**Background**
Commercial kitchens scrape and rinse dishes over a sink before the machine wash, and fill pots at the same place. We need a wall-mounted pre-rinse faucet. It mixes hot and cold water and has a spout for filling and a hand spray on a hose that lifts itself clear when let go.

**Goals**
- Hot and cold are set separately. One hand movement sends the mixed water to spout or spray.
- The spout delivers at least 300 mm from the wall and 150 mm above the inlets, swings 180 degrees, and gives at least 10 L/min at 3 bar.
- The spray gives 10 to 18 L/min at 3 bar. It takes at most 25 N at the middle of its hand control, shuts on release, and can be left running hands-free.
- At most 20 N brings the spray down to inlet level.
- Works cost is at most 150 euros at 3,000 a year.

**Constraints**
- Supplies: two G1/2 female sockets in the wall, 150 ± 15 mm apart.
- Water: up to 80 °C, 5 bar working, 10 bar static. Hot must not cross into cold while the spray is shut.
- Overall height is at most 1,150 mm and mass at most 6.5 kg.
- Rough use, without lasting damage: 100 N down on the spout's end or on the spray's rest; 100 N on the hose, away from the wall; 100 N on the changeover control; 6 N m on a tap handle; 300 N on the spray's hand control, inward or outward.
- Wet, greasy surroundings, cleaned daily with kitchen detergents.
- Wearing parts can be changed without taking the faucet off the wall.

The designer's answer:

**Hanging it on two pipes that are never quite in place**

The sockets' spacing may be 15 mm out. Two eccentric unions, each offset 10 mm, cover 150 ± 20 mm. An offset of 7.5 mm would just reach the brief's limit, with nothing left for levelling. Each union has to stop at a particular angle, so its depth can vary by a turn of thread, 1.8 mm. A rosette hides that: the union's web may stand anywhere from 0 to 6.5 mm off the wall.

The body is one brass casting: two inlet legs, a cross bar, a barrel for the changeover valve, and bosses for riser and spout. At 3,000 a year I choose gravity die casting round a sand core. Drilling 10 mm ways through solid legs and bar would leave about 0.4 kg more brass, which eats most of the slack under 6.5 kg. The cored legs are 31 mm outside and 24 mm inside.

For hot and cold I buy G1/2 ceramic headworks. Valves of our own, with rising stems and rubber washers, would need more machining and wear sooner, so the cost aim decides. A check valve in each inlet keeps hot from crossing into cold.

**One stream, two outlets**

Two more shut-off valves would do the changeover, but with two movements. I use one 20 mm plug that turns 90 degrees. An O-ring sweeping across an open port would be cut, so the port that is shut is covered by a PTFE pad, 14 x 12 mm over an 8 mm hole, with an O-ring pressing it from behind. At 10 bar the plug is pushed out with 1 MPa x 314 mm² = 314 N, which an M22 nut takes. With 100 N at the lever's end, the 5 mm stop pin sees 100 x 45 / 5 = 900 N, or 46 MPa in shear.

The spout is 18 x 2 mm brass tube. It climbs at 36 degrees, because a flat one would leave the outlet too low for pots. The outlet stands 240 mm from the swivel. With 100 N on the end, the tube's root sees 24,000 / 363 = 66 MPa. The foot's 14 mm neck sees at most 108 MPa. Softened by brazing, the tube yields at about 100 MPa and the foot at some 140.

**Carrying the hose**

The spray must hang ready and come down with 20 N. A balancer overhead would need a fixing above the faucet. I choose a large coil round the hose, standing in a cup on the riser and arching sideways: 39 mm across, 5.5 mm wire, 42 turns. Wound straight, the coil would be bent through the full 172 degrees of the arch. Wound with 75 degrees already in it, it is bent through only 97. I estimate that it draws the parked spray up into its hook with 15 N. Bringing the spray down to inlet level takes more, probably over the 20 N allowed; a straight coil, bent nearly twice as far, would pull harder still. So the coil needs thinner wire, sized from the pull at inlet level; as that also weakens the lift on release, the bend wound into it has to be worked out afresh.

The riser is 20 x 2 mm tube. A 100 N tug at the hose joint, 667 mm above the boss, would put 66,700 / 298 = 224 MPa into its threaded foot. That is too much, so a brace ties it to the wall 316 mm above the inlets. The worst section is then at the brace: 100 x 374 / 464 mm³ = 81 MPa, where drawn tube yields at 200 or more. The wall plate screws 5 mm either way along its rod to follow the unions.

Brace, hook and cup all clamp on the riser in one way: a gland nut drives a slit ferrule into a cone. One nut and one ferrule serve three places, the tube needs no drilling, and heights are set on site.

The hook stands out on a 9 mm arm, 120 mm from the riser's axis. Under 100 N the arm sees 125 MPa, but the M6 thread at the hook sees about 200 MPa against some 250 for half-hard bar. That is a thin margin. The other end is worse: without help from its shoulder, the arm's 6.6 mm neck at the collar sees 100 x 94 / 28 mm³, about 330 MPa. The M8 thread there must become M10 x 1, whose 8.6 mm neck sees about 150.

**The squeeze**

If water pressure held the valve shut, the hand would have to beat it. I put the supply between the stem's washer and its O-ring, on nearly equal areas, so at 10 bar only about 8 N acts on the shut stem. A spring of about 17.5 N/mm closes it with 61 N.

Fully squeezed, the spring gives 112 N, and 5 bar on the 8 mm stem adds 25 N. The lever works 12.5 mm from its pivot at the stem and 84 mm at the hand: 137 x 12.5 / 84 = 20 N, plus about 2 N of friction. A wire loop swings over the lever's tip and clicks into a shallow notch for hands-free running.

The lever is 7 mm stainless rod, bent. A hard squeeze lays it on the grip, which takes the load. Forced outward, its foot meets the block and the rod is weakest at the pivot hole: 28 mm³ x 300 MPa / 84 mm is about 100 N. Reaching 300 N would need about 10 mm rod, thick under the fingers, for a direction that no task uses. Still, the brief asks for it and 7 mm falls short, so the lever must become 10 mm cold-drawn rod: 93 mm³ x 300 MPa / 84 mm is about 330 N. The heel's bend and the block's slot grow with it, and the foot must be cut to lie flat on the slot's roof, as a round one would press with about 4.3 kN on the roughly 2 mm of brass left between slot and stem and bulge it into the stem's bore; that brass and the pivot pin are still to be checked.

Twelve 1.2 mm holes make the spray: 13.6 mm² x 24.5 m/s x 0.7 is 14 L/min at 3 bar. A plastic cone with a rubber bumper surrounds them.

**Making it in thousands, not millions**

Collars, cup, wall plate and unions are forged and then turned. Nuts, stems, rods and the spout's foot are turned from bar. The valve block and hook are milled from bar, as 3,000 a year does not repay more dies. Knobs are zinc die castings, hollow and cored from both ends. Grip and bumper are moulded EPDM; the cone is glass-filled polypropylene. Hose, headworks, aerator, check valves, seals and screws are bought in standard sizes. Visible brass is chromed against detergents.

In the works, the check valves go into their nipples and the nipples into the body. Headworks, knobs and the changeover plug follow, then the brazed and plated spout with its retaining screw. The gun is built separately. On site the unions go into the wall, the rosettes run onto them and the body is tightened up. Cup and collars slide onto the riser, which is screwed in by a key socket at its top. Brace, hook, hose, spring, guide and gun follow, then a leak test.

**Against the brief**

- Supplies: met, 150 ± 20 mm.
- Height: met with the spray parked, about 1,020 mm of 1,150 from changeover lever to arch; the arch opens and rises when the spray is let go, and that height is to be tested. Mass: met, 5.9 kg of 6.5.
- Spout: met, 356 mm from the wall (300 asked), aerator 177 mm above the inlets (150), about 210 degrees of swing (180). The aerator is rated 13 L/min at 3 bar; flow through the whole faucet is to be tested.
- Separate hot and cold, one-movement changeover: met.
- Spray flow: 14 L/min calculated, to be tested.
- Squeeze: met by calculation, 22 N of 25 at 5 bar. Shutting on release and the hold-open loop are provided for; the loop pivots only in rubber sockets, so its wear is to be tested.
- Pull to inlet level: probably missed, as the coil already pulls with about 15 N at the hook and harder further down; to be tested, as is the lift on release. The coil stands loose in its cup, held down only by its load.
- 10 bar: the riser's thinnest wall sees 6 MPa; leak-tightness and 80 °C are to be tested.
- Crossflow: met by the check valves.
- 100 N on the spout: met by calculation, with the least margin at the foot's neck, which brazing softens. On the hose: the riser holds by calculation, but the brace then pulls with roughly 290 N on two wall screws that are not supplied, so this is to be tested on the wall in question. On the rest: not shown as drawn, because of the arm's neck at the collar; with M10 there, to be tested, with little margin at the M6 thread.
- 100 N on the changeover lever: the pin holds, but the load also reaches the riser's ferrules, which may yield earlier. To be tested.
- 6 N m on a knob: its spline sees about 27 MPa on average; the headwork's stops are to be tested.
- 300 N on the gun's lever: inward, the grip supports it, to be tested; outward, missed, at about 100 N.
- Grease and detergents: not shown. The coil is painted spring steel, which rusts where the paint chips, so the new one must be stainless. EPDM swells in fat; a soak test must decide between it and nitrile for grip and bumper.
- Wearing parts: met for headworks, changeover, hose (the coil lifts off), spout and gun seals. Missed for the check valves, which sit behind sealed nipples and need the body off the wall. They must move under the headworks, where the body's 19 mm bores let the 15 mm cartridges out, each below a loose sealed ring that replaces the fixed 11 mm seat under the headwork's seal; the deeper seats this needs in the casting are to be worked out.
- Cost: not costed, so 150 euros isn't shown; every part must be priced before release. Bought headworks, the shared gland parts and milling instead of extra dies serve it.

I have still to draw the softer stainless coil, the thicker lever, the check valves' new seats and the hook arm's M10 thread. The model below shows none of them, and I won't release it until all four are in.

design.py (build123d, millimetres) builds the pieces and their assembly, and ends with product, the parts list, where each made piece names the folder of its shop programs. Its other words: bodies: what moves as one, the first standing still; joins: how the copies of a body hold; joints: a tree, each at 0 in the pose drawn; after: joints that move first; holds_by: the pair that keeps a setting, or hand, or load; flexible: thin and springy; stops: copies that meet at the end of a range; followers: pushed along until they touch; springs: their two ends; order: each copy with the way it comes from, and how far; show: about six seconds of the product at work; stands: false if it is held, hung or bolted down; mounted: what a wall, door or bench holds; along: threaded on before the wire is fixed; in_place: wound, tied or threaded where it sits; yearly: how many are made in a year; spec: the ratings, loads, sizes and flows of such a product. Part 1 of 2:

FILE: design.py
"""Wall-mounted pre-rinse faucet: two-handle mixer, diverter, swivel spout, and a spray gun on a sprung hose."""
from math import cos, hypot, pi, radians, sin, tan

from build123d import *


# Threads as (major diameter, pitch); G1/2 and G3/4 are ISO 228 pipe threads
G12, G34 = (20.955, 1.814), (26.441, 1.814)
M4, M5, M6, M14F = (4, 0.7), (5, 0.8), (6, 1), (14, 1.5)
M8F, M12F, M16F, M20F, M22F, M24F = [(d, 1) for d in (8, 12, 16, 20, 22, 24)]
G12_CORE, G34_CORE = 19, 24.7
WASHER_T, WASHER_GAP = 2, 1.7  # flat seals, free and squeezed
PILOT_L = 2.5  # plain end of a tube, which passes the tap's run-out and seats on the floor of its hole

# Mixer body; its origin is where the riser's axis meets the level of the inlets
AXIS_Z, WALL_Y, CENTRES = 45, 84, 150
LEG_D, LEG_END, BAR_D, BAR_Y, BLEND = 31, 33, 28, -30, 4
KNOB_TILT, SEAT_BACK, BOSS_H = 30, 1, 21
BARREL_D, BARREL_FRONT, BARREL_BACK, CAST_DRAFT = 31, -54, 22, 1.4
BOSS_D, RISER_BOSS_Z, SPOUT_BOSS_Z, SPOUT_Y = 27, 23, 36, -32
SCREW_Z, SCREW_FACE, SCREW_SPOT = 30, 13.3, 6
CORE_D, NECK_D, SEAT_D, PORT_D = 21, 10, 11, 8  # waterways
GALLERY_D, GALLERY = 23.5, (1.5, 10.5)  # ring round the headwork's windows
BRANCH_X, BRANCH_Y = 30, -10  # slanted ways from the bar to the diverter
INLET_DEPTH, INLET_THREAD, INLET_BORE = 17.7, 12, 13
HEADWORK_THREAD, SEAL_BORE, SEAL_DEPTH = 15, 21.6, 3
PLUG_D, PLUG_DEPTH, PLUG_NUT_THREAD = 20, 67, 7.5
SOCKET_D, SOCKET_Z, MOUTH_D, MOUTH_Z, RISER_THREAD = 18, 12.5, 19, 26.5, 9
STOP_R, STOP_D, STOP_DEPTH, DIVERT = 5, 5, 4, 90  # diverter stop
STOP_HOLE, STOP_SEAT, STOP_L = 12.05, 9, 12

# Wall unions, along the inlet from the end of the leg
NUT_AF, NUT_Z, NUT_L, LIP_T = 30, 1, 17, 2.5
NIPPLE_TOP, CHECK_D, CHECK_L, NIPPLE_HEX = 6, 15, 15, 12
UNION_L, WEB_T, WEB_W, TAIL_L, ECCENTRIC = 33, 6, 30, 18, 10  # the web may stand 0 to 6.5 off the wall under the rosette
UNION_BORE, TAIL_BORE, WEB_WALL, TAIL_RELIEF = 19.5, 14, 2.5, 2.8
ROSETTE_D, ROSETTE_RIM, ROSETTE_DOME, ROSETTE_H, ROSETTE_T, ROSETTE_BORE = 62, 13, 17, 22, 1.5, 25

# Standard G1/2 ceramic disc headwork and its knob, along the spindle from the seat
OPEN, CAGE_D, CAGE_THREAD, CAGE_PORT, FLANGE_D, FLANGE_T, SPANNER_AF = 180, 18.2, 9, 10, 24, 2.5, 17
CAGE_SEAL, CAGE_SEAL_T = 16.6, 2.4  # the seat squeezes it by 0.5
SPLINE_D, SPLINE_TEETH, SPLINE_L, SPINDLE_THREAD, SPINDLE_TOP = 8, 20, 11.5, 9, BOSS_H + 30
KNOB_Z, KNOB_WIDEST, KNOB_TOP, KNOB_D, KNOB_AF = BOSS_H + 0.5, 76, 82, 40, 35.5
CAP_D, CAP_T = 16, 1.5
KNOB_WEB, KNOB_SOCKET, CAP_PLUG, CAP_GROOVE, RING_ROOT = 3, 8, 11.6, 2.1, 9.2
CAP_SPIGOT, CAP_BEAD, CAP_BORE = 3.1, 9.6, 6.2

# Diverter, along its axis toward the user, from the riser's axis
PLUG_BACK, PLUG_RING, PLUG_SHOULDER, PLUG_END, PLUG_STEM = -12.8, 41, 47.3, 86, 10
PAD_L, PAD_W, PAD_FLOOR, PAD_RING, WAIST, CHANNEL_FLOOR = 14, 12, 5, 1.25, (11, 21), 3
RING_SEAT_D, RING_SEAT_H = 11.2, 0.9  # centres the O-ring under each pad
HUB_Z, HUB_TOP, HANDLE_Z, HANDLE_L, BALL_D = 56, 90, 81, 45, 15.5
DOG_D, DOG_L = 5, 6  # the lever's tip pins the hub to the plug

# Spout, from the top of its boss
SPOUT_D, SPOUT_WALL, SPOUT_R, SPOUT_SLOPE, REACH, SWUNG = 18, 2, 42, 36, 240, 45
FOOT_H, SPOUT_Z, SPOUT_RISE, SPOUT_DROP = 17, 5, 43, 9
FOOT_RINGS, FOOT_BORE, FOOT_NECK = (-13, -18.5), 9, 14
POINT_D, POINT_L, SCREW_L, SLIP_T = 2.8, 2.5, 3.5, 1.5  # the screw's plain point holds the foot down through a slip ring
OUTLET_L, OUTLET_LIP = 7.5, 1.5

# Riser, brace and hook
RISER_D, RISER_WALL, RISER_TOP = 20, 2, 660
BRACE_Z, HOOK_Z, CUP_Z = 316, 407, 492
COLLAR_D, COLLAR_H, COLLAR_BOSS, ARM_THREAD = 38, 15, 26, 11
GLAND_AF, GLAND_TIP = 28, 5.5
GLAND_CONE, FERRULE_L, FERRULE_SLIT = (8, 11.7), 5, 2
CUP_D, CUP_BORE, CUP_H, CUP_AF, CUP_HEX, CUP_FLOOR, CUP_ROUND = 49, 40.2, 26, 30, 8, 14, 3.5
ROD_D, PLATE_D, PLATE_H, PLATE_HOLES, PLATE_HOLE_D = 14, 51, 16, 38, 5
BRACE_REACH, ROD_THREAD = 5, 26  # the plate screws so far each way along the rod to meet the wall
ARM_D, ARM_AF, HOOK_D, HOOK_BORE, HOOK_GAP, HOOK_T, HOOK_TAIL, HOOK_EDGE = 9, 12, 26, 20, 18.5, 10, 17.5, 0.8
HOSE_NIPPLE_L, HOSE_KEY, SPIGOT_D, SPIGOT_L, TUBE_LAP, HOOK_THREAD = 12, 10, 16.5, 6, 4, 7

# Support spring and hose
COIL_D, WIRE_D, OPEN_PITCH, CLOSED_PITCH = 39, 5.5, 19.5, 6
# Stretches of (half turns, pitch, degrees of bow at each as it sits, and when free). The hose bows the spring from 75 to 172 degrees, so it
# pulls the parked gun up into its hook with 15 N and holds a released gun about 80 mm higher
ARCH = [(1, CLOSED_PITCH, 0, 0), (1, 10, 0, 0), (1, 15, 0, 0), (17, OPEN_PITCH, 0, 0), (15, OPEN_PITCH, 0.55, -2), (19, OPEN_PITCH, 3.95, 2), (18, OPEN_PITCH, 3.95, 3),
        (9, OPEN_PITCH, 2, 1.5), (1, 15, 0, 0), (1, 10, 0, 0), (1, CLOSED_PITCH, 0, 0)]
GUIDE_D, GUIDE_H, GUIDE_WALL, GUIDE_RIBS = 49, 22, 2.5, 12
HOSE_D, HOSE_BORE, RIB_PITCH, HOSE_SAG = 15.6, 9, 5.2, 5.5
HOSE_HANG = [(-298, 756), (-266.5, 691), (-227.5, 625), (-185, 558), (-157, 513), (-141, 483)]
HOSE_NUT_D, HOSE_NUT_L, HOSE_FLAT = 23, 31, 10
SWIVEL_T, HOSE_FLANGE = 2, 2.3

# Spray gun; its origin is on the grip's axis, level with the valve stem
GUN_X, GUN_Z, GUN_LEAN, GUN_TURN = -89.5, 245, 11, 10
BLOCK_X0, BLOCK_X1, BLOCK_W, BLOCK_H, BLOCK_R, BLOCK_EDGE, HEAD_X = -24, 16, 25, 32, 1, 0.8, -8.5
RACK_D, RACK_Z, RACK_DEPTH = 3, -13, 4  # the block hangs by this hole for plating
GUN_SEAT, GUN_BORE, GUN_PORT, OUTLET_X, TUBE_DEPTH, HEAD_DEPTH = -6.5, 8, 6.5, -10.5, 9.5, 7.5
RELIEF_D, RELIEF_X, RELIEF_SLOPE = 10.6, -3.5, 8  # lets the stem's O-ring pass the inlet port untouched
PLUG_AF = 18
PLUG_THREAD, PLUG_SEAL, PLUG_SEAL_DEPTH = 8, 16.4, 2
PIVOT_X, PIVOT_Z, PIVOT_D, SLOT_W, SLOT_X = 12.5, -12.5, 3, 7.5, 2.5
GRIP_TOP, TUBE_D, TUBE_WALL, GRIP_RIBS, GRIP_PITCH = 184, 12, 2, 5, 17.5
GRIP_NECK, NECK_Z, HOOK_SHIFT = 15.2, (164.5, 175.5), 1.2  # the hose cocks the neck in the hook, so far off its middle
GRIP_BORE, CONE_BASE, CONE_BARB, CONE_BORE, SLEEVE_D = 11.2, 3.8, 2, 14.6, 14.5
LEVER_D, LEVER_R, LEVER_TAIL, LEVER_FOOT, LEVER_LEAN, LEVER_BACK = 7, 10.5, 8.5, 13.5, 10, 16
LEVER_KNEE_R, LEVER_SHANK, LEVER_REACH, LEVER_TIP, LEVER_END = 60, 49, 58, 14, 1.2
NOTCH_D, NOTCH_DEPTH = 4, 0.7  # the loop clicks into it
SQUEEZED, SHUT, RELEASE = -1.7, 12, 14  # the lever lies on the grip, leaves the shut valve, meets its stop
STROKE, OVERTRAVEL, STEM_FACE, GUN_WASHER_T, STEM_RING = 2.5, 0.8, -8.7, 2, 9.5
SPRING_D, SPRING_WIRE, SPRING_L, SPRING_FREE, SPRING_X = 11, 1.6, 13, 19, -26
LOOP_WIRE, LOOP_R, LOOP_X, LOOP_Z, LOOP_PIN, LOOP_CORNER, LOOP_PARKED = 2, 15.2, -8, 135, 8, 4, 25
LUG_L, LUG_W, LUG_REACH = 11, 4, 12  # two lugs on the grip stop the parked loop short of the hook
CONE_H, CONE_D, CONE_RIM, BUMPER_D, BUMPER_H = 20, 41, 33, 52, 16
FACE_T, JETS, JET_D, JET_CIRCLE, STUD_AF, STUD_HEX, STUD_PORT, STUD_PORT_Z = 3, 12, 1.2, 24, 18, 8, 5, 14.5

ABOVE, BELOW = (Align.CENTER, Align.CENTER, Align.MIN), (Align.CENTER, Align.CENTER, Align.MAX)
TO_WALL, TO_FRONT, TO_RIGHT, TO_LEFT, DOWN = Rot(-90, 0, 0), Rot(90, 0, 0), Rot(0, 90, 0), Rot(0, -90, 0), Rot(180, 0, 0)
SIDES = (-CENTRES / 2, CENTRES / 2)
INLETS = [Pos(x, LEG_END) * TO_WALL for x in SIDES]
SEATS = [Pos(x, BAR_Y) * Rot(90 - KNOB_TILT, 0, 0) * Pos(0, 0, -SEAT_BACK) for x in SIDES]
STOP_AT = Vector(0, -STOP_R * cos(radians(DIVERT / 2))).rotate(Axis.Z, DIVERT / 2)
COLLAR_ARM = Pos(0, 0, COLLAR_H / 2) * TO_RIGHT
SPOUT_SCREW = Pos(0, SPOUT_Y, SCREW_Z) * TO_FRONT
COIL_R = (COIL_D - WIRE_D) / 2
UNION_Z = NIPPLE_TOP + WASHER_GAP
HOSE_Z = HOSE_NIPPLE_L + WASHER_GAP
HOOK_X = GUN_X - (HOOK_Z - GUN_Z) * tan(radians(GUN_LEAN)) + HOOK_SHIFT
ROD_L, ARM_L = WALL_Y - BRACE_REACH - COLLAR_BOSS, -HOOK_X - HOOK_TAIL - COLLAR_BOSS
TUBE_Z = BLOCK_H / 2 - TUBE_DEPTH
SLOT_Z = PIVOT_Z + (LEVER_TAIL - LEVER_END) * sin(radians(RELEASE)) + LEVER_D / 2 * cos(radians(RELEASE))
SLIP_Z = SCREW_Z - SPOUT_BOSS_Z - POINT_D / 2 - 0.1 - SLIP_T
GUN = Pos(GUN_X, 0, GUN_Z) * Rot(0, -GUN_LEAN, 0) * Rot(0, 0, GUN_TURN)


def profile(*corners):
    """Half the section of a round piece, from corners (diameter, z) or (diameter, z, corner radius)."""
    with BuildSketch(Plane.XZ) as half:
        Polygon(*[(c[0] / 2, c[1]) for c in corners], align=None)
        for d, z, radius in [c for c in corners if len(c) == 3]:
            fillet(half.vertices().sort_by_distance((d / 2, z, 0))[0], radius)
    return half.sketch


def bore(top, *steps, point=False):
    """Half the section of a stepped hole from its mouth at top, steps as (diameter, z of the floor); point: it ends in a drill's cone."""
    corners, z = [(0, top)], top
    for d, floor in steps:
        corners, z = corners + [(d, z), (d, floor)], floor
    return profile(*corners, (0, z + point * (0.3 * d if z > top else -0.3 * d)))


def groove(root, z, cord):
    """Half the section of an O-ring groove centred on z."""
    return profile((root, z - 0.7 * cord), (root, z + 0.7 * cord), (root + 3 * cord, z + 0.7 * cord), (root + 3 * cord, z - 0.7 * cord))


def hexagon(af, z):
    with BuildSketch(Plane.XY.offset(z)) as flats:
        RegularPolygon(af / 2, 6, major_radius=False)
    return flats.sketch


def outside_hexagon(af, z):
    """What is cut away round a hexagon."""
    with BuildSketch(Plane.XY.offset(z)) as waste:
        Circle(af)
        RegularPolygon(af / 2, 6, major_radius=False, mode=Mode.SUBTRACT)
    return waste.sketch


def nut_rim(af, z0, z1):
    """Corners of a hexagon's section from z0 to z1, chamfered at both faces."""
    over, edge = af / cos(pi / 6), 0.05 * af
    return (af - 0.4, z0), (over, z0 + edge), (over, z1 - edge), (af - 0.4, z1)


def wire_along(path, d, wall=0):
    with BuildPart() as wire:
        with BuildSketch(Plane(path @ 0, z_dir=path % 0)):
            Circle(d / 2)
            if wall:
                Circle(d / 2 - wall, mode=Mode.SUBTRACT)
        sweep(path=path)
    return wire.part


# ---- Mixer body

def branches():
    return [Plane((x, BAR_Y, 0), z_dir=(-x, BRANCH_Y - BAR_Y, 0)) for x in (-BRANCH_X, BRANCH_X)]


def body_outside(stock=0):
    """The body's skin; stock lengthens every boss that is faced."""
    boss = BOSS_H - SEAT_BACK + stock
    with BuildPart() as body:
        with Locations(Pos(0, BARREL_BACK) * TO_FRONT):
            Cylinder(BARREL_D / 2, BARREL_BACK - BARREL_FRONT + stock, rotation=(0, 0, -90), align=ABOVE)
        fillet(body.edges().group_by(Axis.Y)[-1], 8)
        with Locations(Pos(0, BAR_Y) * TO_RIGHT):
            Cylinder(BAR_D / 2, CENTRES - 6)
        fillet(body.edges(Select.NEW), 6)
        for y, top in (0, RISER_BOSS_Z), (SPOUT_Y, SPOUT_BOSS_Z):
            with BuildSketch(Plane.XY.offset(2)):
                with Locations(Pos(0, y) * Rot(0, 0, 90)):
                    Circle(BOSS_D / 2 + (top - 2) * tan(radians(CAST_DRAFT)))
            extrude(amount=top + stock - 2, taper=CAST_DRAFT)
            fillet(body.edges(Select.NEW), 2)
        for x in SIDES:
            with BuildLine(Plane.YZ.offset(x)) as elbow:
                FilletPolyline((LEG_END + stock, 0), (BAR_Y, 0), (BAR_Y - boss * cos(radians(KNOB_TILT)), boss * sin(radians(KNOB_TILT))), radius=20)
            add(wire_along(elbow.wire(), LEG_D))
            fillet(body.edges(Select.NEW), BLEND)
        with Locations(*branches()):
            Cylinder(NECK_D / 2 + 4, hypot(BRANCH_X, BRANCH_Y - BAR_Y) - 6, align=ABOVE)
    return body.part


def waterways():
    """The cored passages: inlet legs up to the seats' webs, and the bar from both valves to the diverter."""
    with BuildPart() as ways:
        for inlet, seat in zip(INLETS, SEATS):
            with BuildPart(mode=Mode.PRIVATE) as leg:
                with Locations(inlet * Pos(0, 0, -INLET_DEPTH - 3.5)):
                    Cylinder(LEG_D / 2 - 3.5, LEG_END - BAR_Y, align=BELOW)
                fillet(leg.edges().group_by(Axis.Y)[-1], 3)
                split(bisect_by=Plane(seat).offset(-4), keep=Keep.BOTTOM)
            add(leg.part)
        for seat, turn in zip(SEATS, (TO_RIGHT, TO_LEFT)):
            bar = Pos(0, BAR_Y) * turn
            revolve(bar * profile((0, PLUG_D / 2 + 4), (CORE_D, PLUG_D / 2 + 4, 6), (CORE_D, CENTRES / 2 - 14, 6), (0, CENTRES / 2 - 14)), bar.z_axis)
            revolve(seat * profile((0, GALLERY[0]), (GALLERY_D, GALLERY[0], 2.5), (GALLERY_D, GALLERY[1], 2.5), (0, GALLERY[1])), seat.z_axis)
            with Locations(seat * Pos(0, 0, sum(GALLERY) / 2) * turn * Pos(0, 0, 5)):
                Cylinder(NECK_D / 2, 17, align=ABOVE)
        with Locations(*branches()):
            Cylinder(NECK_D / 2, hypot(BRANCH_X, BRANCH_Y - BAR_Y) - 6, align=ABOVE)
    return ways.part


def make_body():
    with BuildPart() as body:
        add(body_outside())
        add(waterways(), mode=Mode.SUBTRACT)
        front, floor = -BARREL_FRONT, -BARREL_FRONT - PLUG_DEPTH
        holes = [
            *[(at, bore(0, (M20F[0], -INLET_THREAD), (M20F[0] - 1, -INLET_DEPTH), (INLET_BORE, -INLET_DEPTH - 5))) for at in INLETS],
            *[(at, bore(BOSS_H, (SEAL_BORE, BOSS_H - SEAL_DEPTH), (G12[0], BOSS_H - HEADWORK_THREAD), (G12_CORE, 0), (SEAT_D, -5))) for at in SEATS],
            (TO_FRONT, bore(front, (M22F[0], front - PLUG_NUT_THREAD), (M22F[0] - 1, front - PLUG_NUT_THREAD - 1.5), (PLUG_D, floor))),
            (TO_FRONT * Pos(STOP_AT), bore(floor + 1, (STOP_HOLE, floor - STOP_DEPTH))),
            (Pos(0, 0), bore(RISER_BOSS_Z, (M20F[0], RISER_BOSS_Z - RISER_THREAD), (M20F[0] - 1, SOCKET_Z), (PORT_D, 5))),
            (Pos(0, SPOUT_Y), bore(SPOUT_BOSS_Z, (MOUTH_D, MOUTH_Z), (SOCKET_D, SOCKET_Z), (PORT_D, 5))),
            (SPOUT_SCREW, bore(BOSS_D, (SCREW_SPOT, SCREW_FACE), (M4[0], 5))),
        ]
        for at, half in holes:
            revolve(at * half, at.z_axis, mode=Mode.SUBTRACT)
    return body.part


# ---- Wall connection

def make_wall_union():
    web = UNION_L + WEB_T
    with BuildPart() as union:
        revolve(profile((0, 0), (G34[0] - 2.6, 0), (G34[0], 1.3), (G34[0], UNION_L), (0, UNION_L)), Axis.Z)  # G3/4 for the union nut
        with BuildSketch(Plane.XY.offset(UNION_L)):
            with Locations((ECCENTRIC / 2, 0)):
                SlotCenterToCenter(ECCENTRIC, WEB_W)
        extrude(amount=WEB_T)
        tail = Pos(ECCENTRIC, 0, web)  # G1/2 for the supply
        revolve(tail * profile((0, 0), (G12[0] - 2.6, 0), (G12[0] - 2.6, TAIL_RELIEF), (G12[0], TAIL_RELIEF), (G12[0], TAIL_L - 1.3), (G12[0] - 2.6, TAIL_L), (0, TAIL_L)), tail.z_axis)
        revolve(bore(0, (UNION_BORE, web - WEB_WALL)), Axis.Z, mode=Mode.SUBTRACT)
        revolve(tail * bore(TAIL_L, (TAIL_BORE, WEB_WALL - WEB_T)), tail.z_axis, mode=Mode.SUBTRACT)
    return union.part


def rosette_dome(inset):
    """Corners of the rosette's outer face (inset 0) or inner face (inset one thickness), from its rim to the top of its neck."""
    rim, neck = ROSETTE_D - 2 * inset, ROSETTE_BORE + 2 * (ROSETTE_T - inset)
    return (rim, 0), (rim, ROSETTE_RIM - 0.8 * inset, 6 - inset), (neck, ROSETTE_DOME - 0.8 * inset, 2.4 + inset), (neck, ROSETTE_H)


def make_rosette():
    with BuildPart() as rosette:
        revolve(profile(*rosette_dome(0), *rosette_dome(ROSETTE_T)[::-1]), Axis.Z)
        Cylinder(G34[0] / 2, 3 * ROSETTE_H, mode=Mode.SUBTRACT)  # its neck runs on the union's G3/4 thread
    return rosette.part


def make_union_nut():
    with BuildPart() as nut:
        revolve(profile((0, 0), *nut_rim(NUT_AF, 0, NUT_L), (0, NUT_L)), Axis.Z)
        extrude(outside_hexagon(NUT_AF, 0), NUT_L, mode=Mode.SUBTRACT)
        revolve(bore(NUT_L, (G34[0], LIP_T + 3.2), (G34_CORE, LIP_T), (20.5, 0)), Axis.Z, mode=Mode.SUBTRACT)
    return nut.part


def make_inlet_nipple():  # the check valve lies between its key socket and the body's washer
    end, flange = WASHER_GAP - INLET_DEPTH, NUT_Z + LIP_T
    with BuildPart() as nipple:
        revolve(profile((0, end), (18.6, end), (18.6, -10.5), (M20F[0], -9.8), (M20F[0], flange), (24, flange), (24, NIPPLE_TOP), (0, NIPPLE_TOP)), Axis.Z)
        revolve(bore(end, (CHECK_D + 0.1, end + CHECK_L)), Axis.Z, mode=Mode.SUBTRACT)
        extrude(hexagon(NIPPLE_HEX, end), NIPPLE_TOP - end, mode=Mode.SUBTRACT)
    return nipple.part


# ---- Headworks and knobs

def spline(z, play=0):
    """Section of the headwork's 20-tooth spline."""
    with BuildSketch(Plane.XY.offset(z)) as teeth:
        Circle(SPLINE_D / 2 + play)
        with PolarLocations(SPLINE_D / 2 + play, SPLINE_TEETH):
            Polygon((-0.5, 0), (0.2, 0.45), (0.2, -0.45), align=None, mode=Mode.SUBTRACT)
    return teeth.sketch


def make_headwork_body():
    thread, neck, flange, top = BOSS_H - CAGE_THREAD, BOSS_H - SEAL_DEPTH, BOSS_H + FLANGE_T, SPINDLE_TOP - SPLINE_L - 2
    with BuildPart() as body:
        revolve(profile((0, 1), (CAGE_D, 1), (CAGE_D, thread), (G12[0], thread), (G12[0], neck), (18.4, neck), (18.4, BOSS_H), (FLANGE_D, BOSS_H), (FLANGE_D, flange),
                        (20, flange), (20, flange + 6), (12.4, flange + 6), (12.4, top), (0, top)), Axis.Z)
        extrude(outside_hexagon(SPANNER_AF, flange), 6, mode=Mode.SUBTRACT)
        revolve(bore(1, (CAGE_SEAL, CAGE_SEAL_T - 0.5), (CAGE_PORT, 5)), Axis.Z, mode=Mode.SUBTRACT)
        revolve(bore(top, (SPLINE_D + 0.2, BOSS_H - 5.4)), Axis.Z, mode=Mode.SUBTRACT)
        with Locations((0, 0, 5.7)):  # windows where the water leaves
            Box(11.3, 2 * CAGE_D, 6.6, mode=Mode.SUBTRACT)
    return body.part

def make_headwork_spindle():
    with BuildPart() as spindle:
        with Locations((0, 0, BOSS_H - 5)):
            Cylinder(SPLINE_D / 2, SPINDLE_TOP - SPLINE_L - BOSS_H + 5, align=ABOVE)
        extrude(spline(SPINDLE_TOP), -SPLINE_L)
        revolve(bore(SPINDLE_TOP, (M5[0], SPINDLE_TOP - SPINDLE_THREAD)), Axis.Z, mode=Mode.SUBTRACT)
    return spindle.part

def make_knob():
    web, roof, mouth = SPINDLE_TOP + KNOB_WEB, KNOB_TOP - 4.5, SPINDLE_TOP - KNOB_SOCKET
    with BuildPart() as knob:
        loft([hexagon(LEG_D + 0.2, KNOB_Z), hexagon(KNOB_AF, KNOB_WIDEST), hexagon(KNOB_AF - 0.8, KNOB_TOP)], ruled=True)
        revolve(profile((0, KNOB_Z), (LEG_D, KNOB_Z), (KNOB_D - 2, KNOB_Z + 36, 150), (KNOB_D, KNOB_WIDEST), (KNOB_D - 1.5, KNOB_TOP - 2.5, 3), (30, KNOB_TOP), (0, KNOB_TOP)), Axis.Z, mode=Mode.INTERSECT)
        revolve(profile((0, KNOB_Z), (28.8, KNOB_Z), (27, roof, 1.5), (16.8, roof, 1.5), (14.6, mouth), (0, mouth)), Axis.Z, mode=Mode.SUBTRACT)
        revolve(profile((0, KNOB_TOP), (CAP_D + 0.4, KNOB_TOP), (CAP_D + 0.2, KNOB_TOP - CAP_T + 0.3), (CAP_PLUG, KNOB_TOP - CAP_T + 0.3), (CAP_PLUG - 1.4, web),
                        (5.7, web), (5.3, SPINDLE_TOP), (0, SPINDLE_TOP)), Axis.Z, mode=Mode.SUBTRACT)
        loft([spline(SPINDLE_TOP, 0.03), spline(mouth, 0.23)], ruled=True, mode=Mode.SUBTRACT)  # for the headwork's 8 mm spline
    return knob.part


def make_index_cap():  # an O-ring holds it in the knob; the bead behind the ring is low enough to strip from the mould, so the ring's seat has no seam
    with BuildPart() as cap:
        revolve(profile((0, CAP_T), (CAP_D, CAP_T, 0.6), (CAP_D, 0), (RING_ROOT, 0, 0.4), (RING_ROOT, 0.3 - CAP_GROOVE), (CAP_BEAD, -CAP_GROOVE), (RING_ROOT, -CAP_SPIGOT),
                        (CAP_BORE, -CAP_SPIGOT), (CAP_BORE - 0.2, 0), (0, 0)), Axis.Z)
    return cap.part


# ---- Diverter

def plug_ports():
    """For the plug's two working sides: the turn about its axis, where its pad lies, and the ends of its channel."""
    return [(0, 0, (WAIST[1] - 3, -SPOUT_Y + 1)), (-DIVERT, -SPOUT_Y, (-1, WAIST[0] + 3))]


def make_diverter_plug():
    d, stem = PLUG_D - 0.08, PLUG_STEM - 0.06
    with BuildPart() as plug:
        revolve(profile((0, PLUG_BACK), (d - 1.6, PLUG_BACK), (d, PLUG_BACK + 0.8), (d, WAIST[0]), (13, WAIST[0]), (13, WAIST[1]), (d, WAIST[1]), (d, PLUG_SHOULDER),
                        (stem, PLUG_SHOULDER), (stem, PLUG_END - 0.5), (stem - 1, PLUG_END), (0, PLUG_END)), Axis.Z)
        revolve(groove(16.8, PLUG_RING, 2), Axis.Z, mode=Mode.SUBTRACT)
        for turn, pad, (start, end) in plug_ports():
            side = Rot(0, 0, turn) * TO_WALL
            with Locations(side * Pos(0, -pad, PAD_FLOOR)):
                Cylinder(RING_SEAT_D / 2, PLUG_D, align=ABOVE, mode=Mode.SUBTRACT)
            with BuildSketch(Plane(side * Pos(0, -pad, PAD_FLOOR + RING_SEAT_H))):
                SlotOverall(PAD_L, PAD_W)
            extrude(amount=PLUG_D, mode=Mode.SUBTRACT)
            with BuildSketch(Plane(side).offset(CHANNEL_FLOOR)):
                SlotCenterPoint((0, -(start + end) / 2), (0, -end), PORT_D)
            extrude(amount=PLUG_D, mode=Mode.SUBTRACT)
        with Locations(Pos(0, DOG_L - PLUG_STEM / 2, HANDLE_Z) * TO_FRONT):
            Cylinder(DOG_D / 2, PLUG_STEM, align=ABOVE, mode=Mode.SUBTRACT)
        pin = Pos(0, -STOP_R, PLUG_BACK)
        revolve(pin * bore(0, (STOP_D, STOP_SEAT), (STOP_D - 0.2, STOP_SEAT + 0.6)), pin.z_axis, mode=Mode.SUBTRACT)
    return plug.part


def make_diverter_pad():  # crowned to the bore; an O-ring under it presses it over the port that it shuts
    base = PAD_FLOOR + PAD_RING
    with BuildPart() as pad:
        with BuildSketch():
            SlotOverall(PAD_L - 0.1, PAD_W - 0.1)
        extrude(amount=PLUG_D / 2)
        with Locations(Pos(0, 0, -base) * TO_WALL):
            Cylinder(PLUG_D / 2, 2 * PAD_W, rotation=(0, 0, 90), mode=Mode.INTERSECT)
    return pad.part


def make_diverter_nut():
    end, face, flange = PLUG_SHOULDER + 0.1, -BARREL_FRONT, HUB_Z - 0.4
    with BuildPart() as nut:
        revolve(profile((PLUG_STEM, end), (20.6, end), (M22F[0], end + 0.7), (M22F[0], face - 1.6), (20.6, face - 1.6), (20.6, face), (BOSS_D, face), (BOSS_D, flange),
                        (20, flange), (20, flange + 4), (PLUG_STEM, flange + 4)), Axis.Z)
        extrude(outside_hexagon(SPANNER_AF, flange), 4, mode=Mode.SUBTRACT)
    return nut.part


def make_diverter_hub():
    with BuildPart() as hub:
        revolve(profile((0, HUB_Z), (BOSS_D, HUB_Z), (21, HUB_TOP, 2), (0, HUB_TOP)), Axis.Z)
        revolve(bore(HUB_Z, (20.5, HUB_Z + 16), (PLUG_STEM, HUB_TOP)), Axis.Z, mode=Mode.SUBTRACT)
        with Locations(Pos(0, 0, HANDLE_Z) * TO_FRONT):
            Cylinder(M8F[0] / 2, BOSS_D, align=ABOVE, mode=Mode.SUBTRACT)
    return hub.part


def make_hub_cap():
    with BuildPart() as cap:
        revolve(profile((0, -3.8), (PLUG_STEM - 0.8, -3.8), (PLUG_STEM + 0.05, -3.3), (PLUG_STEM + 0.05, 0), (15, 0), (15, 1.4, 0.8), (6, 2.6, 15), (0, 2.6)), Axis.Z)
    return cap.part


def make_diverter_lever():
    ball, major, dog, thread, tip = HANDLE_L - BALL_D / 2, M8F[0] / 2, DOG_D / 2 - 0.1, PLUG_STEM / 2 + 0.2, PLUG_STEM / 2 - DOG_L
    with BuildPart() as lever:
        with BuildSketch(Plane.XZ):
            with BuildLine():
                crown = CenterArc((0, ball), BALL_D / 2, 90, -112)
                flank = JernArc(crown @ 1, crown % 1, 44, 20)
                Polyline(flank @ 1, (major, 12), (major, thread + 0.7), (major - 0.7, thread), (dog, thread), (dog, tip + 0.4), (dog - 0.4, tip), (0, tip), crown @ 0)
            make_face()
        revolve(axis=Axis.Z)
    return lever.part


# ---- Spout

def spout_run():
    """Length of the spout's sloping straight."""
    return (REACH - 2 * SPOUT_R) / cos(radians(SPOUT_SLOPE))


def spout_path():
    with BuildLine(Plane.XZ) as path:
        Line((0, SPOUT_Z), (0, SPOUT_Z + SPOUT_RISE))
        knee = JernArc((0, SPOUT_Z + SPOUT_RISE), (0, 1), SPOUT_R, SPOUT_SLOPE - 90)
        run = PolarLine(knee @ 1, spout_run(), direction=knee % 1)
        neck = JernArc(run @ 1, run % 1, SPOUT_R, -90 - SPOUT_SLOPE)
        PolarLine(neck @ 1, SPOUT_DROP, direction=neck % 1)
    return path.wire()


def make_spout():
    return wire_along(spout_path(), SPOUT_D, SPOUT_WALL)


def make_spout_foot():
    d, end, slot = SOCKET_D - 0.08, SOCKET_Z + 0.5 - SPOUT_BOSS_Z, SCREW_Z - SPOUT_BOSS_Z
    with BuildPart() as foot:
        revolve(profile((0, end), (d - 1.2, end), (d, end + 0.6), (d, SLIP_Z), (FOOT_NECK, SLIP_Z), (FOOT_NECK, slot + 1.7), (MOUTH_D - 0.15, slot + 1.7), (MOUTH_D - 0.15, 0),
                        (BOSS_D + 0.5, 0), (BOSS_D + 0.5, 1), (21, FOOT_H), (0, FOOT_H)), Axis.Z)  # spigot and its grooves
        for z in FOOT_RINGS:
            revolve(groove(14.8, z, 2), Axis.Z, mode=Mode.SUBTRACT)
        revolve(bore(FOOT_H, (SPOUT_D + 0.1, SPOUT_Z), (FOOT_BORE, end)), Axis.Z, mode=Mode.SUBTRACT)
    return foot.part


def make_outlet_sleeve():  # M22x1 for a standard aerator
    with BuildPart() as sleeve:
        revolve(profile((0, 0), (20.6, 0), (M22F[0], 0.7), (M22F[0], OUTLET_L), (0, OUTLET_L)), Axis.Z)
        revolve(bore(OUTLET_L, (SPOUT_D + 0.1, OUTLET_LIP), (SPOUT_D - 2 * SPOUT_WALL, 0)), Axis.Z, mode=Mode.SUBTRACT)
    return sleeve.part


# ---- Riser, brace and hook

def tube_end(d, wall, z):
    """Corners of a tube's end with a plain pilot before its 1 mm thread."""
    return (d - 2 * wall, z), (d - 1.3, z), (d - 1.3, z + PILOT_L), (d, z + PILOT_L + 0.65)


def make_riser():
    with BuildPart() as riser:
        revolve(profile(*tube_end(RISER_D, RISER_WALL, SOCKET_Z), (RISER_D, RISER_TOP), (RISER_D - 2 * RISER_WALL, RISER_TOP)), Axis.Z)
        revolve(bore(RISER_TOP, (SPIGOT_D, RISER_TOP - SPIGOT_L - 0.5), point=True), Axis.Z, mode=Mode.SUBTRACT)  # sized for the brazed nipple
    return riser.part


def make_hose_nipple():  # G1/2 for the hose; it is brazed into the riser or onto the water tube, and its key socket drives them home
    spigot = SPIGOT_D - 0.1
    with BuildPart() as nipple:
        revolve(profile((0, -SPIGOT_L), (spigot, -SPIGOT_L), (spigot, 0), (G12[0], 0), (G12[0], HOSE_NIPPLE_L - 1.2), (G12[0] - 2.4, HOSE_NIPPLE_L), (0, HOSE_NIPPLE_L)), Axis.Z)
        revolve(bore(-SPIGOT_L, (TUBE_D + 0.1, TUBE_LAP)), Axis.Z, mode=Mode.SUBTRACT)
        extrude(hexagon(HOSE_KEY, TUBE_LAP), HOSE_NIPPLE_L - TUBE_LAP, mode=Mode.SUBTRACT)
    return nipple.part


def gland_pocket():
    """Thread for the gland nut, and the cone that closes the ferrule."""
    return profile((0, 0), (M24F[0], 0), (M24F[0], 6.5), (23, 6.5), (23, GLAND_CONE[0]), (RISER_D + 0.3, GLAND_CONE[1]), (RISER_D + 0.3, COLLAR_H), (0, COLLAR_H))


def collar_outside():
    with BuildPart() as collar:
        revolve(profile((0, 0), (27, 0), (COLLAR_D - 0.8, 2.5, 5), (COLLAR_D, COLLAR_H / 2), (COLLAR_D - 0.8, COLLAR_H - 2.5, 5), (27, COLLAR_H), (0, COLLAR_H)), Axis.Z)
        with Locations(COLLAR_ARM):
            Cylinder(ROD_D / 2, COLLAR_BOSS, align=ABOVE)
    return collar.part


def make_collar():
    with BuildPart() as collar:
        add(collar_outside())
        revolve(gland_pocket(), Axis.Z, mode=Mode.SUBTRACT)
        revolve(COLLAR_ARM * bore(COLLAR_BOSS, (M8F[0], COLLAR_BOSS - ARM_THREAD - 0.5), (M8F[0] - 1, COLLAR_BOSS - ARM_THREAD - 2)), COLLAR_ARM.z_axis, mode=Mode.SUBTRACT)
    return collar.part


def make_gland_nut():
    inside = RISER_D + 0.3
    with BuildPart() as nut:
        revolve(profile((inside, -7), *nut_rim(GLAND_AF, -7, -1.5), (22.6, -1.5), (22.6, 0.1), (M24F[0], 0.1), (M24F[0], GLAND_TIP - 0.7), (22.6, GLAND_TIP), (inside, GLAND_TIP)), Axis.Z)
        extrude(outside_hexagon(GLAND_AF, -7), 6, mode=Mode.SUBTRACT)
    return nut.part


def make_ferrule():  # a slit olive, which the gland nut drives into the cone and so onto the riser
    with BuildPart() as ferrule:
        revolve(profile((RISER_D, GLAND_TIP), (22.6, GLAND_TIP), (22.6, GLAND_TIP + FERRULE_L), (RISER_D, GLAND_TIP + FERRULE_L)), Axis.Z)
        revolve(gland_pocket(), Axis.Z, mode=Mode.INTERSECT)
        Box(RISER_D, FERRULE_SLIT, COLLAR_H, align=(Align.MIN, Align.CENTER, Align.MIN), mode=Mode.SUBTRACT)
    return ferrule.part


def cup_outside(stock=0):
    with BuildPart() as cup:
        revolve(profile((0, CUP_HEX), (CUP_D, CUP_HEX, CUP_ROUND), (CUP_D - 3.5, CUP_H, 1.5), (0, CUP_H)), Axis.Z)
        extrude(hexagon(CUP_AF + 0.9, CUP_HEX), -CUP_HEX - stock, taper=3.2)
    return cup.part


def make_spring_cup():
    with BuildPart() as cup:
        add(cup_outside())
        revolve(gland_pocket(), Axis.Z, mode=Mode.SUBTRACT)
        revolve(bore(CUP_H, (CUP_BORE, CUP_FLOOR)), Axis.Z, mode=Mode.SUBTRACT)
    return cup.part


def arm_stub():
    """Corners of the threaded end that a collar takes."""
    return (0, 1 - ARM_THREAD), (6.6, 1 - ARM_THREAD), (M8F[0], 1.7 - ARM_THREAD), (M8F[0], -1.6), (6.6, -1.6), (6.6, 0)


def make_brace_rod():
    with BuildPart() as rod:
        revolve(profile(*arm_stub(), (ROD_D, 0), (ROD_D, ROD_L - 1), (ROD_D - 2, ROD_L), (0, ROD_L)), Axis.Z)
    return rod.part


def plate_face():
    return (PLATE_D, 0), (PLATE_D - 0.5, 3.5, 1.5), (23, 3.5, 4), (21.5, PLATE_H)


def make_wall_plate():
    with BuildPart() as plate:
        revolve(profile((M14F[0], 0), *plate_face(), (M14F[0], PLATE_H)), Axis.Z)
        with GridLocations(PLATE_HOLES, 1, 2, 1):
            Cylinder(PLATE_HOLE_D / 2, 2 * PLATE_H, mode=Mode.SUBTRACT)
    return plate.part


def make_hook_arm():
    tip = ARM_L + HOOK_THREAD
    with BuildPart() as arm:
        revolve(profile(*arm_stub(), *nut_rim(ARM_AF, 0, 4), (ARM_D, 4), (ARM_D, ARM_L - 4.7), (M6[0], ARM_L - 4.7), (M6[0], tip - 0.7), (M6[0] - 1.4, tip), (0, tip)), Axis.Z)
        extrude(outside_hexagon(ARM_AF, 0), 4, mode=Mode.SUBTRACT)
    return arm.part


def hook_outline():
    with BuildSketch() as outline:
        Circle(HOOK_D / 2)
        Rectangle(HOOK_TAIL, HOOK_T, align=(Align.MIN, Align.CENTER))
        fillet(outline.vertices().filter_by(lambda v: 0 < v.X < HOOK_D / 2 - 0.5), 3.5)
        Circle(HOOK_BORE / 2, mode=Mode.SUBTRACT)
        Rectangle(HOOK_GAP, HOOK_D, align=(Align.CENTER, Align.MAX), mode=Mode.SUBTRACT)
        fillet(outline.vertices().filter_by(lambda v: abs(abs(v.X) - HOOK_GAP / 2) < 0.01), 1)
    return outline.sketch


def make_hook():  # the neck passes its mouth freely; the spring then draws the grip's shoulder up into its bore
    with BuildPart() as hook:
        extrude(hook_outline(), HOOK_T / 2, both=True)
        chamfer(hook.faces().filter_by(Axis.Z).edges(), HOOK_EDGE)
        revolve(TO_RIGHT * bore(HOOK_TAIL, (M6[0], 0)), Axis.X, mode=Mode.SUBTRACT)
    return hook.part


# ---- Support spring and hose

def half_turns():
    """Each half turn of the coil from the cup's floor: its frame, its pitch, and the frame and angle of the bow toward -x at its end."""
    frame, halves = Pos(0, 0, WIRE_D / 2), []
    for count, pitch, bow, _ in ARCH:
        for _ in range(count):
            side = COIL_R if len(halves) % 2 else -COIL_R
            half_bow = Pos(0, 0, side) * Rot(0, -bow / 2, 0) * Pos(0, 0, -side)
            halves.append((frame, pitch, frame * Pos(0, 0, pitch / 2) * half_bow, bow))
            frame = halves[-1][2] * half_bow
    return halves


def make_support_spring():
    halves = half_turns()
    quarters = [halves[0][:2]]
    for (frame, pitch, end, bow), (_, following, *_) in zip(halves, halves[1:] + halves[-1:]):
        quarters += [(frame * Pos(0, 0, pitch / 4), pitch), (end, (pitch + following) / 2 - 0.65 * bow)]  # the wire climbs less where it bows
    stops = [(frame * Rot(0, 0, 90 * k) * Pos(0, -COIL_R), pitch) for k, (frame, pitch) in enumerate(quarters)]
    runs = [(at.position, ((at * Pos(2 * pi * COIL_R, 0, pitch)).position - at.position).normalized()) for at, pitch in stops]
    arcs = []
    for (a, out), (b, into) in zip(runs, runs[1:]):  # two tangent arcs make each quarter turn
        along, splay = (b - a).dot(out + into), 2 - 2 * out.dot(into)
        leg = ((along ** 2 + splay * (b - a).length ** 2) ** 0.5 - along) / splay
        joint = (a + out * leg + b - into * leg) / 2
        arcs += [Edge.make_tangent_arc(a, out, joint), Edge.make_tangent_arc(joint, b - into * leg - joint, b)]
    return wire_along(Wire(arcs), WIRE_D)


def make_hose_guide():
    top, inside = GUIDE_H - GUIDE_WALL, COIL_D - 1.2
    with BuildPart() as guide:
        with BuildSketch():  # barbed ribs that grip the spring's last coil
            with PolarLocations(COIL_D / 2 + 1, GUIDE_RIBS):
                Rectangle(5.5, 2)
        extrude(amount=top - 3, taper=0.8)
        revolve(profile((0, 0), (inside, 0), (inside - 1, 8.5), (GUIDE_D - 2 * GUIDE_WALL + 1, top - 3), (0, top - 3)), Axis.Z, mode=Mode.SUBTRACT)
        revolve(profile((HOSE_NUT_D + 1, -GUIDE_WALL, 1), (GUIDE_D - 0.8, -GUIDE_WALL, 2.5), (GUIDE_D, top), (GUIDE_D - 2 * GUIDE_WALL, top), (GUIDE_D - 2 * GUIDE_WALL - 0.7, 0, 0.8), (HOSE_NUT_D + 1, 0, 1)), Axis.Z)
    return guide.part


def hose_path():
    start, end = Pos(0, 0, RISER_TOP), GUN * Pos(0, 0, GRIP_TOP)
    a, b = [[(at * Pos(0, 0, z)).position for z in (HOSE_Z + SWIVEL_T, HOSE_NUT_L + 2)] for at in (start, end)]
    cup = Pos(0, 0, CUP_Z + CUP_FLOOR)
    frames = [cup * frame for frame, *_ in half_turns()[25::4]]  # the hose lies toward the inside of the arch
    arched = [(frame * Pos(-HOSE_SAG * min(1, (k + 1) / 3, (len(frames) - 1 - k) / 3), 0)).position for k, frame in enumerate(frames)]
    with BuildLine() as path:
        Line(*a)
        Spline(a[1], *arched, *[(x, 0, z) for x, z in HOSE_HANG], b[1], tangents=(a[1] - a[0], b[0] - b[1]))
        Line(b[1], b[0])
    return path.wire()


def make_hose():
    path, flange = hose_path(), 18.5
    ribs = round(path.length / RIB_PITCH)

    def ring(along, d):
        return Wire.make_circle(d / 2, Plane(path @ along, x_dir=(0, 1, 0), z_dir=path % along))

    casing = [ring((k + part) / ribs, d) for k in range(ribs) for part, d in ((0, HOSE_D - 1.8), (0.18, HOSE_D), (0.82, HOSE_D)) if 2 < k + part < ribs - 2]
    stems = [[ring(abs(end - z / path.length), d) for z, d in ((0, flange), (HOSE_FLANGE, flange), (HOSE_FLANGE, HOSE_D))] for end in (0, 1)]
    rings = stems[0] + casing + stems[1][::-1] + [ring(1 - k / 80, HOSE_BORE) for k in range(81)]
    with BuildPart() as hose:
        add(Solid(Shell(Shell.make_loft(rings + rings[:1], ruled=True).faces())))
    return hose.part


def make_hose_nut():  # a swivel: its floor squeezes the washer, and the hose turns behind that on a seal of its own
    floor = HOSE_Z + SWIVEL_T
    with BuildPart() as nut:
        revolve(profile((0, 0), (HOSE_NUT_D, 0, 0.5), (HOSE_NUT_D, HOSE_NUT_L - 2), (HOSE_NUT_D - 4, HOSE_NUT_L), (0, HOSE_NUT_L)), Axis.Z)
        revolve(bore(0, (G12[0], HOSE_NIPPLE_L + 1), (G12_CORE, HOSE_Z), (HOSE_BORE, floor), (G12_CORE, floor + HOSE_FLANGE), (HOSE_D + 0.4, HOSE_NUT_L)), Axis.Z, mode=Mode.SUBTRACT)
        with Locations(*[(0, side * 12.5, HOSE_NUT_L) for side in (-1, 1)]):
            Box(HOSE_NUT_D, 4, HOSE_FLAT, align=BELOW, mode=Mode.SUBTRACT)
    return nut.part


# ---- Spray gun

def make_water_tube():
    top = GRIP_TOP + TUBE_LAP
    with BuildPart() as tube:
        revolve(profile(*tube_end(TUBE_D, TUBE_WALL, TUBE_Z), (TUBE_D, top), (TUBE_D - 2 * TUBE_WALL, top)), Axis.Z)
    return tube.part

def make_grip():
    foot, top, inside, neck = BLOCK_H / 2, GRIP_TOP - 0.2, GRIP_BORE / 2, GRIP_NECK / 2
    ribs = [point for k in range(GRIP_RIBS) for point in ((12.9, 30 + k * GRIP_PITCH), (11.9, 30 + (k + 0.5) * GRIP_PITCH))][:-1]
    with BuildPart() as grip:
        with BuildSketch(Plane.XZ):
            with BuildLine():
                Spline((11, foot), (11.4, 21), *ribs, (11.4, 108), (9.9, 116), (11.7, 124), (14.6, 129))
                Polyline((14.6, 129), (14.6, 130), (14, 130.5), (14.7, 131))
                Spline((14.7, 131), (14.8, 138), (14.4, 146), (12.8, 153), (10.2, 159), (neck, NECK_Z[0]))
                FilletPolyline((neck, NECK_Z[0]), (neck, NECK_Z[1]), (10.6, NECK_Z[1] + 3), (11, top), radius=2)
                Polyline((11, top), (SPIGOT_D / 2, top), (SPIGOT_D / 2, GRIP_TOP - SPIGOT_L), (inside, GRIP_TOP - SPIGOT_L), (inside, foot), (11, foot))
            make_face()
        revolve(axis=Axis.Z)
        with BuildSketch(Plane.XZ):
            with Locations(Pos(LOOP_X, LOOP_Z) * Rot(0, 0, LOOP_PARKED) * Pos(LUG_REACH, (LOOP_WIRE + LUG_W) / 2)):
                SlotOverall(LUG_L, LUG_W)
        lugs = extrude(amount=LOOP_R + LOOP_WIRE, both=True, mode=Mode.PRIVATE)
        add(lugs - Cylinder(neck, GRIP_TOP, align=ABOVE, mode=Mode.PRIVATE))
        for turn in TO_WALL, TO_FRONT:  # sockets for the loop's ends
            with Locations(Pos(LOOP_X, 0, LOOP_Z) * turn * Pos(0, 0, LOOP_R - LOOP_PIN - 0.5)):
                Cylinder(LOOP_WIRE / 2 - 0.05, LOOP_R, align=ABOVE, mode=Mode.SUBTRACT)
    return grip.part


def make_valve_block():
    top, left, ramp = BLOCK_H / 2, -BLOCK_X0, (RELIEF_D - GUN_BORE + 0.2) / 2 / tan(radians(RELIEF_SLOPE))
    with BuildPart() as block:
        with BuildSketch(Plane.YZ.offset(BLOCK_X0)):
            RectangleRounded(BLOCK_W, BLOCK_H, BLOCK_R)
        extrude(amount=BLOCK_X1 - BLOCK_X0)
        chamfer(block.faces().filter_by(Axis.X).edges(), BLOCK_EDGE)
        with Locations(Pos(BLOCK_X0, 0, RACK_Z) * TO_RIGHT):
            Cylinder(RACK_D / 2, RACK_DEPTH, align=ABOVE, mode=Mode.SUBTRACT)
        with Locations((SLOT_X, 0, SLOT_Z)):
            Box(BLOCK_W, SLOT_W, BLOCK_H, align=(Align.MIN, Align.CENTER, Align.MAX), mode=Mode.SUBTRACT)
        fillet(block.edges().filter_by(Axis.Z).filter_by_position(Axis.X, SLOT_X, SLOT_X), 2.1)
        with Locations(Pos(PIVOT_X, 0, PIVOT_Z) * TO_WALL):
            Cylinder(PIVOT_D / 2, BLOCK_W, mode=Mode.SUBTRACT)
        holes = [
            (TO_LEFT, bore(left, (PLUG_SEAL, left - PLUG_SEAL_DEPTH), (M16F[0], left - PLUG_THREAD), (M16F[0] - 1, -GUN_SEAT), (GUN_BORE, -BLOCK_X1))),
            (TO_RIGHT * Pos(0, 0, GUN_SEAT), profile((0, 0), (GUN_BORE + 0.6, 0), (0, GUN_BORE / 2 + 0.3))),  # lead-in for the stem's O-ring
            (TO_RIGHT * Pos(0, 0, RELIEF_X), profile((0, 0), (RELIEF_D, 0), (GUN_BORE - 0.2, ramp), (0, ramp))),
            (Pos(0, 0), bore(top, (M12F[0], top - TUBE_DEPTH + 1.5), (M12F[0] - 1, top - TUBE_DEPTH), (GUN_PORT, 0))),
            (Pos(HEAD_X, 0) * DOWN, bore(top, (M12F[0], top - HEAD_DEPTH + 1.5), (M12F[0] - 1, top - HEAD_DEPTH))),
            (Pos(OUTLET_X, 0) * DOWN, bore(top, (GUN_PORT, 0))),
        ]
        for at, half in holes:
            revolve(at * half, at.z_axis, mode=Mode.SUBTRACT)
    return block.part


def lever_path():
    with BuildLine(Plane.XZ) as path:
        Line((PIVOT_X - LEVER_TAIL, PIVOT_Z), (PIVOT_X - LEVER_TAIL + LEVER_FOOT, PIVOT_Z))
        heel = JernArc((PIVOT_X - LEVER_TAIL + LEVER_FOOT, PIVOT_Z), (1, 0), LEVER_R, 90 + LEVER_LEAN)
        shank = PolarLine(heel @ 1, LEVER_SHANK, direction=heel % 1)
        knee = JernArc(shank @ 1, shank % 1, LEVER_KNEE_R, -LEVER_BACK)
        reach = PolarLine(knee @ 1, LEVER_REACH, direction=knee % 1)
        crook = JernArc(reach @ 1, reach % 1, LEVER_KNEE_R, LEVER_BACK - LEVER_LEAN)  # the tip stands square to the loop, which is then on dead centre
        PolarLine(crook @ 1, LEVER_TIP, direction=crook % 1)
    return path.wire()


def notch_floor():
    return (lever_path() @ 1).X + LEVER_D / 2 - NOTCH_DEPTH


def make_gun_lever():
    with BuildPart() as lever:
        add(wire_along(lever_path(), LEVER_D))
        chamfer(lever.faces().filter_by(GeomType.PLANE).edges(), LEVER_END)
        with Locations(Pos(notch_floor() + NOTCH_D / 2, 0, LOOP_Z) * TO_WALL):
            Cylinder(NOTCH_D / 2, 2 * LEVER_D, mode=Mode.SUBTRACT)
        with Locations(Pos(PIVOT_X, 0, PIVOT_Z) * TO_WALL):
            Cylinder(PIVOT_D / 2 + 0.1, 2 * LEVER_D, mode=Mode.SUBTRACT)
    return lever.part


def make_valve_stem():  # balanced: the supply stands between its washer and its O-ring
    d, head = GUN_BORE - 0.06, STEM_FACE - GUN_WASHER_T
    lean = radians(LEVER_LEAN)
    tip = PIVOT_X - LEVER_TAIL + LEVER_FOOT - (PIVOT_Z + LEVER_R) * -tan(lean) + (LEVER_R - (LEVER_D + d) / 2) / cos(lean) + d / 2
    with BuildPart() as stem:
        revolve(profile((0, SPRING_X + OVERTRAVEL), (6, SPRING_X + OVERTRAVEL), (6, SPRING_X + SPRING_L), (11.5, SPRING_X + SPRING_L), (11.5, head), (5, head), (5, STEM_FACE),
                        (6.5, STEM_FACE), (6.5, STEM_FACE + 0.5), (5, STEM_FACE + 1.5), (5, 3.5), (d, 5), (d, tip - d / 2), (0, tip - d / 2)), Axis.Z)
        with Locations((0, 0, tip - d / 2)):
            Sphere(d / 2, arc_size1=0, align=None)
        revolve(groove(5.6, STEM_RING, 1.5), Axis.Z, mode=Mode.SUBTRACT)
    return stem.part


def make_valve_plug():
    end = 1 - PLUG_THREAD
    with BuildPart() as plug:
        revolve(profile((0, end), (14.6, end), (M16F[0], end + 0.7), (M16F[0], -PLUG_SEAL_DEPTH), (14, -PLUG_SEAL_DEPTH), (14, 0), (PLUG_AF / cos(pi / 6), 0), *nut_rim(PLUG_AF, 0, 4)[2:], (0, 4)), Axis.Z)
        extrude(outside_hexagon(PLUG_AF, 0), 4, mode=Mode.SUBTRACT)
        revolve(bore(end, (SPRING_D + 0.5, BLOCK_X0 - SPRING_X)), Axis.Z, mode=Mode.SUBTRACT)
    return plug.part


def make_valve_spring():
    return make_washer(SPRING_D, SPRING_D - 2 * SPRING_WIRE, SPRING_L)


def loop_reach():
    """From the loop's pivot to the middle of its bow, which spans the lever's notch."""
    return notch_floor() + LOOP_WIRE / 2 + 0.15 - LOOP_X


def make_hold_open_loop():  # its legs pinch the rubber grip, so it stays where it is put
    bow, corner = loop_reach() - LOOP_R, LOOP_CORNER
    with BuildLine() as path:
        FilletPolyline((0, LOOP_PIN - LOOP_R), (0, -LOOP_R), (bow, -LOOP_R), radius=corner)
        CenterArc((bow, 0), LOOP_R, -90, 180)
        FilletPolyline((bow, LOOP_R), (0, LOOP_R), (0, LOOP_R - LOOP_PIN), radius=corner)
    return wire_along(path.wire(), LOOP_WIRE)


def make_head_stud():  # hollow; its sleeve seats on the block, so its hexagon holds the cone without crushing it; it carries the face
    top, end, nut = 2.5 - HEAD_DEPTH, CONE_RIM - FACE_T, CONE_BASE + STUD_HEX
    with BuildPart() as stud:
        revolve(profile((0, top), (10.6, top), (M12F[0], top + 0.7), (M12F[0], -1.2), (10.6, -1.2), (10.6, 0), (SLEEVE_D, 0), (SLEEVE_D, CONE_BASE),
                        *nut_rim(STUD_AF, CONE_BASE, nut), (11, nut), (11, end), (0, end)), Axis.Z)
        revolve(groove(12.1, CONE_BASE / 2, 1.5), Axis.Z, mode=Mode.SUBTRACT)
        extrude(outside_hexagon(STUD_AF, CONE_BASE), STUD_HEX, mode=Mode.SUBTRACT)
        revolve(bore(top, (7, STUD_PORT_Z + 1), point=True), Axis.Z, mode=Mode.SUBTRACT)
        revolve(bore(end, (M4[0], end - 8.5), (3.3, end - 10), point=True), Axis.Z, mode=Mode.SUBTRACT)
        with Locations(Pos(0, 0, STUD_PORT_Z) * TO_WALL):
            Cylinder(STUD_PORT / 2, STUD_AF, mode=Mode.SUBTRACT)
    return stud.part


def make_spray_cone():
    barb = CONE_RIM - CONE_BARB  # a ring that bites into the bumper
    with BuildPart() as cone:
        revolve(profile((CONE_BORE, 0), (23.5, 0), (CONE_D - 0.4, CONE_H, 2), (CONE_D, barb - 1.2), (CONE_D + 1.6, barb - 1.2), (CONE_D + 1.6, barb),
                        (CONE_D, CONE_RIM), (37.3, CONE_RIM), (37.2, CONE_RIM - FACE_T - 3), (34.6, CONE_RIM - FACE_T - 3), (34.4, CONE_H + 0.3, 2), (20.8, CONE_BASE, 0.8),
                        (CONE_BORE + 0.8, CONE_BASE), (CONE_BORE, CONE_BASE - 0.6)), Axis.Z)
    return cone.part


def make_spray_face():
    with BuildPart() as face:
        revolve(profile((4.5, 0), (37, 0), (37, -FACE_T), (34, -FACE_T), (34, -FACE_T - 3), (33.4, -FACE_T - 5), (30, -FACE_T - 5), (30, -FACE_T), (4.5, -FACE_T)), Axis.Z)
        with PolarLocations(JET_CIRCLE / 2, JETS):
            Cylinder(JET_D / 2, 3 * FACE_T, mode=Mode.SUBTRACT)
    return face.part
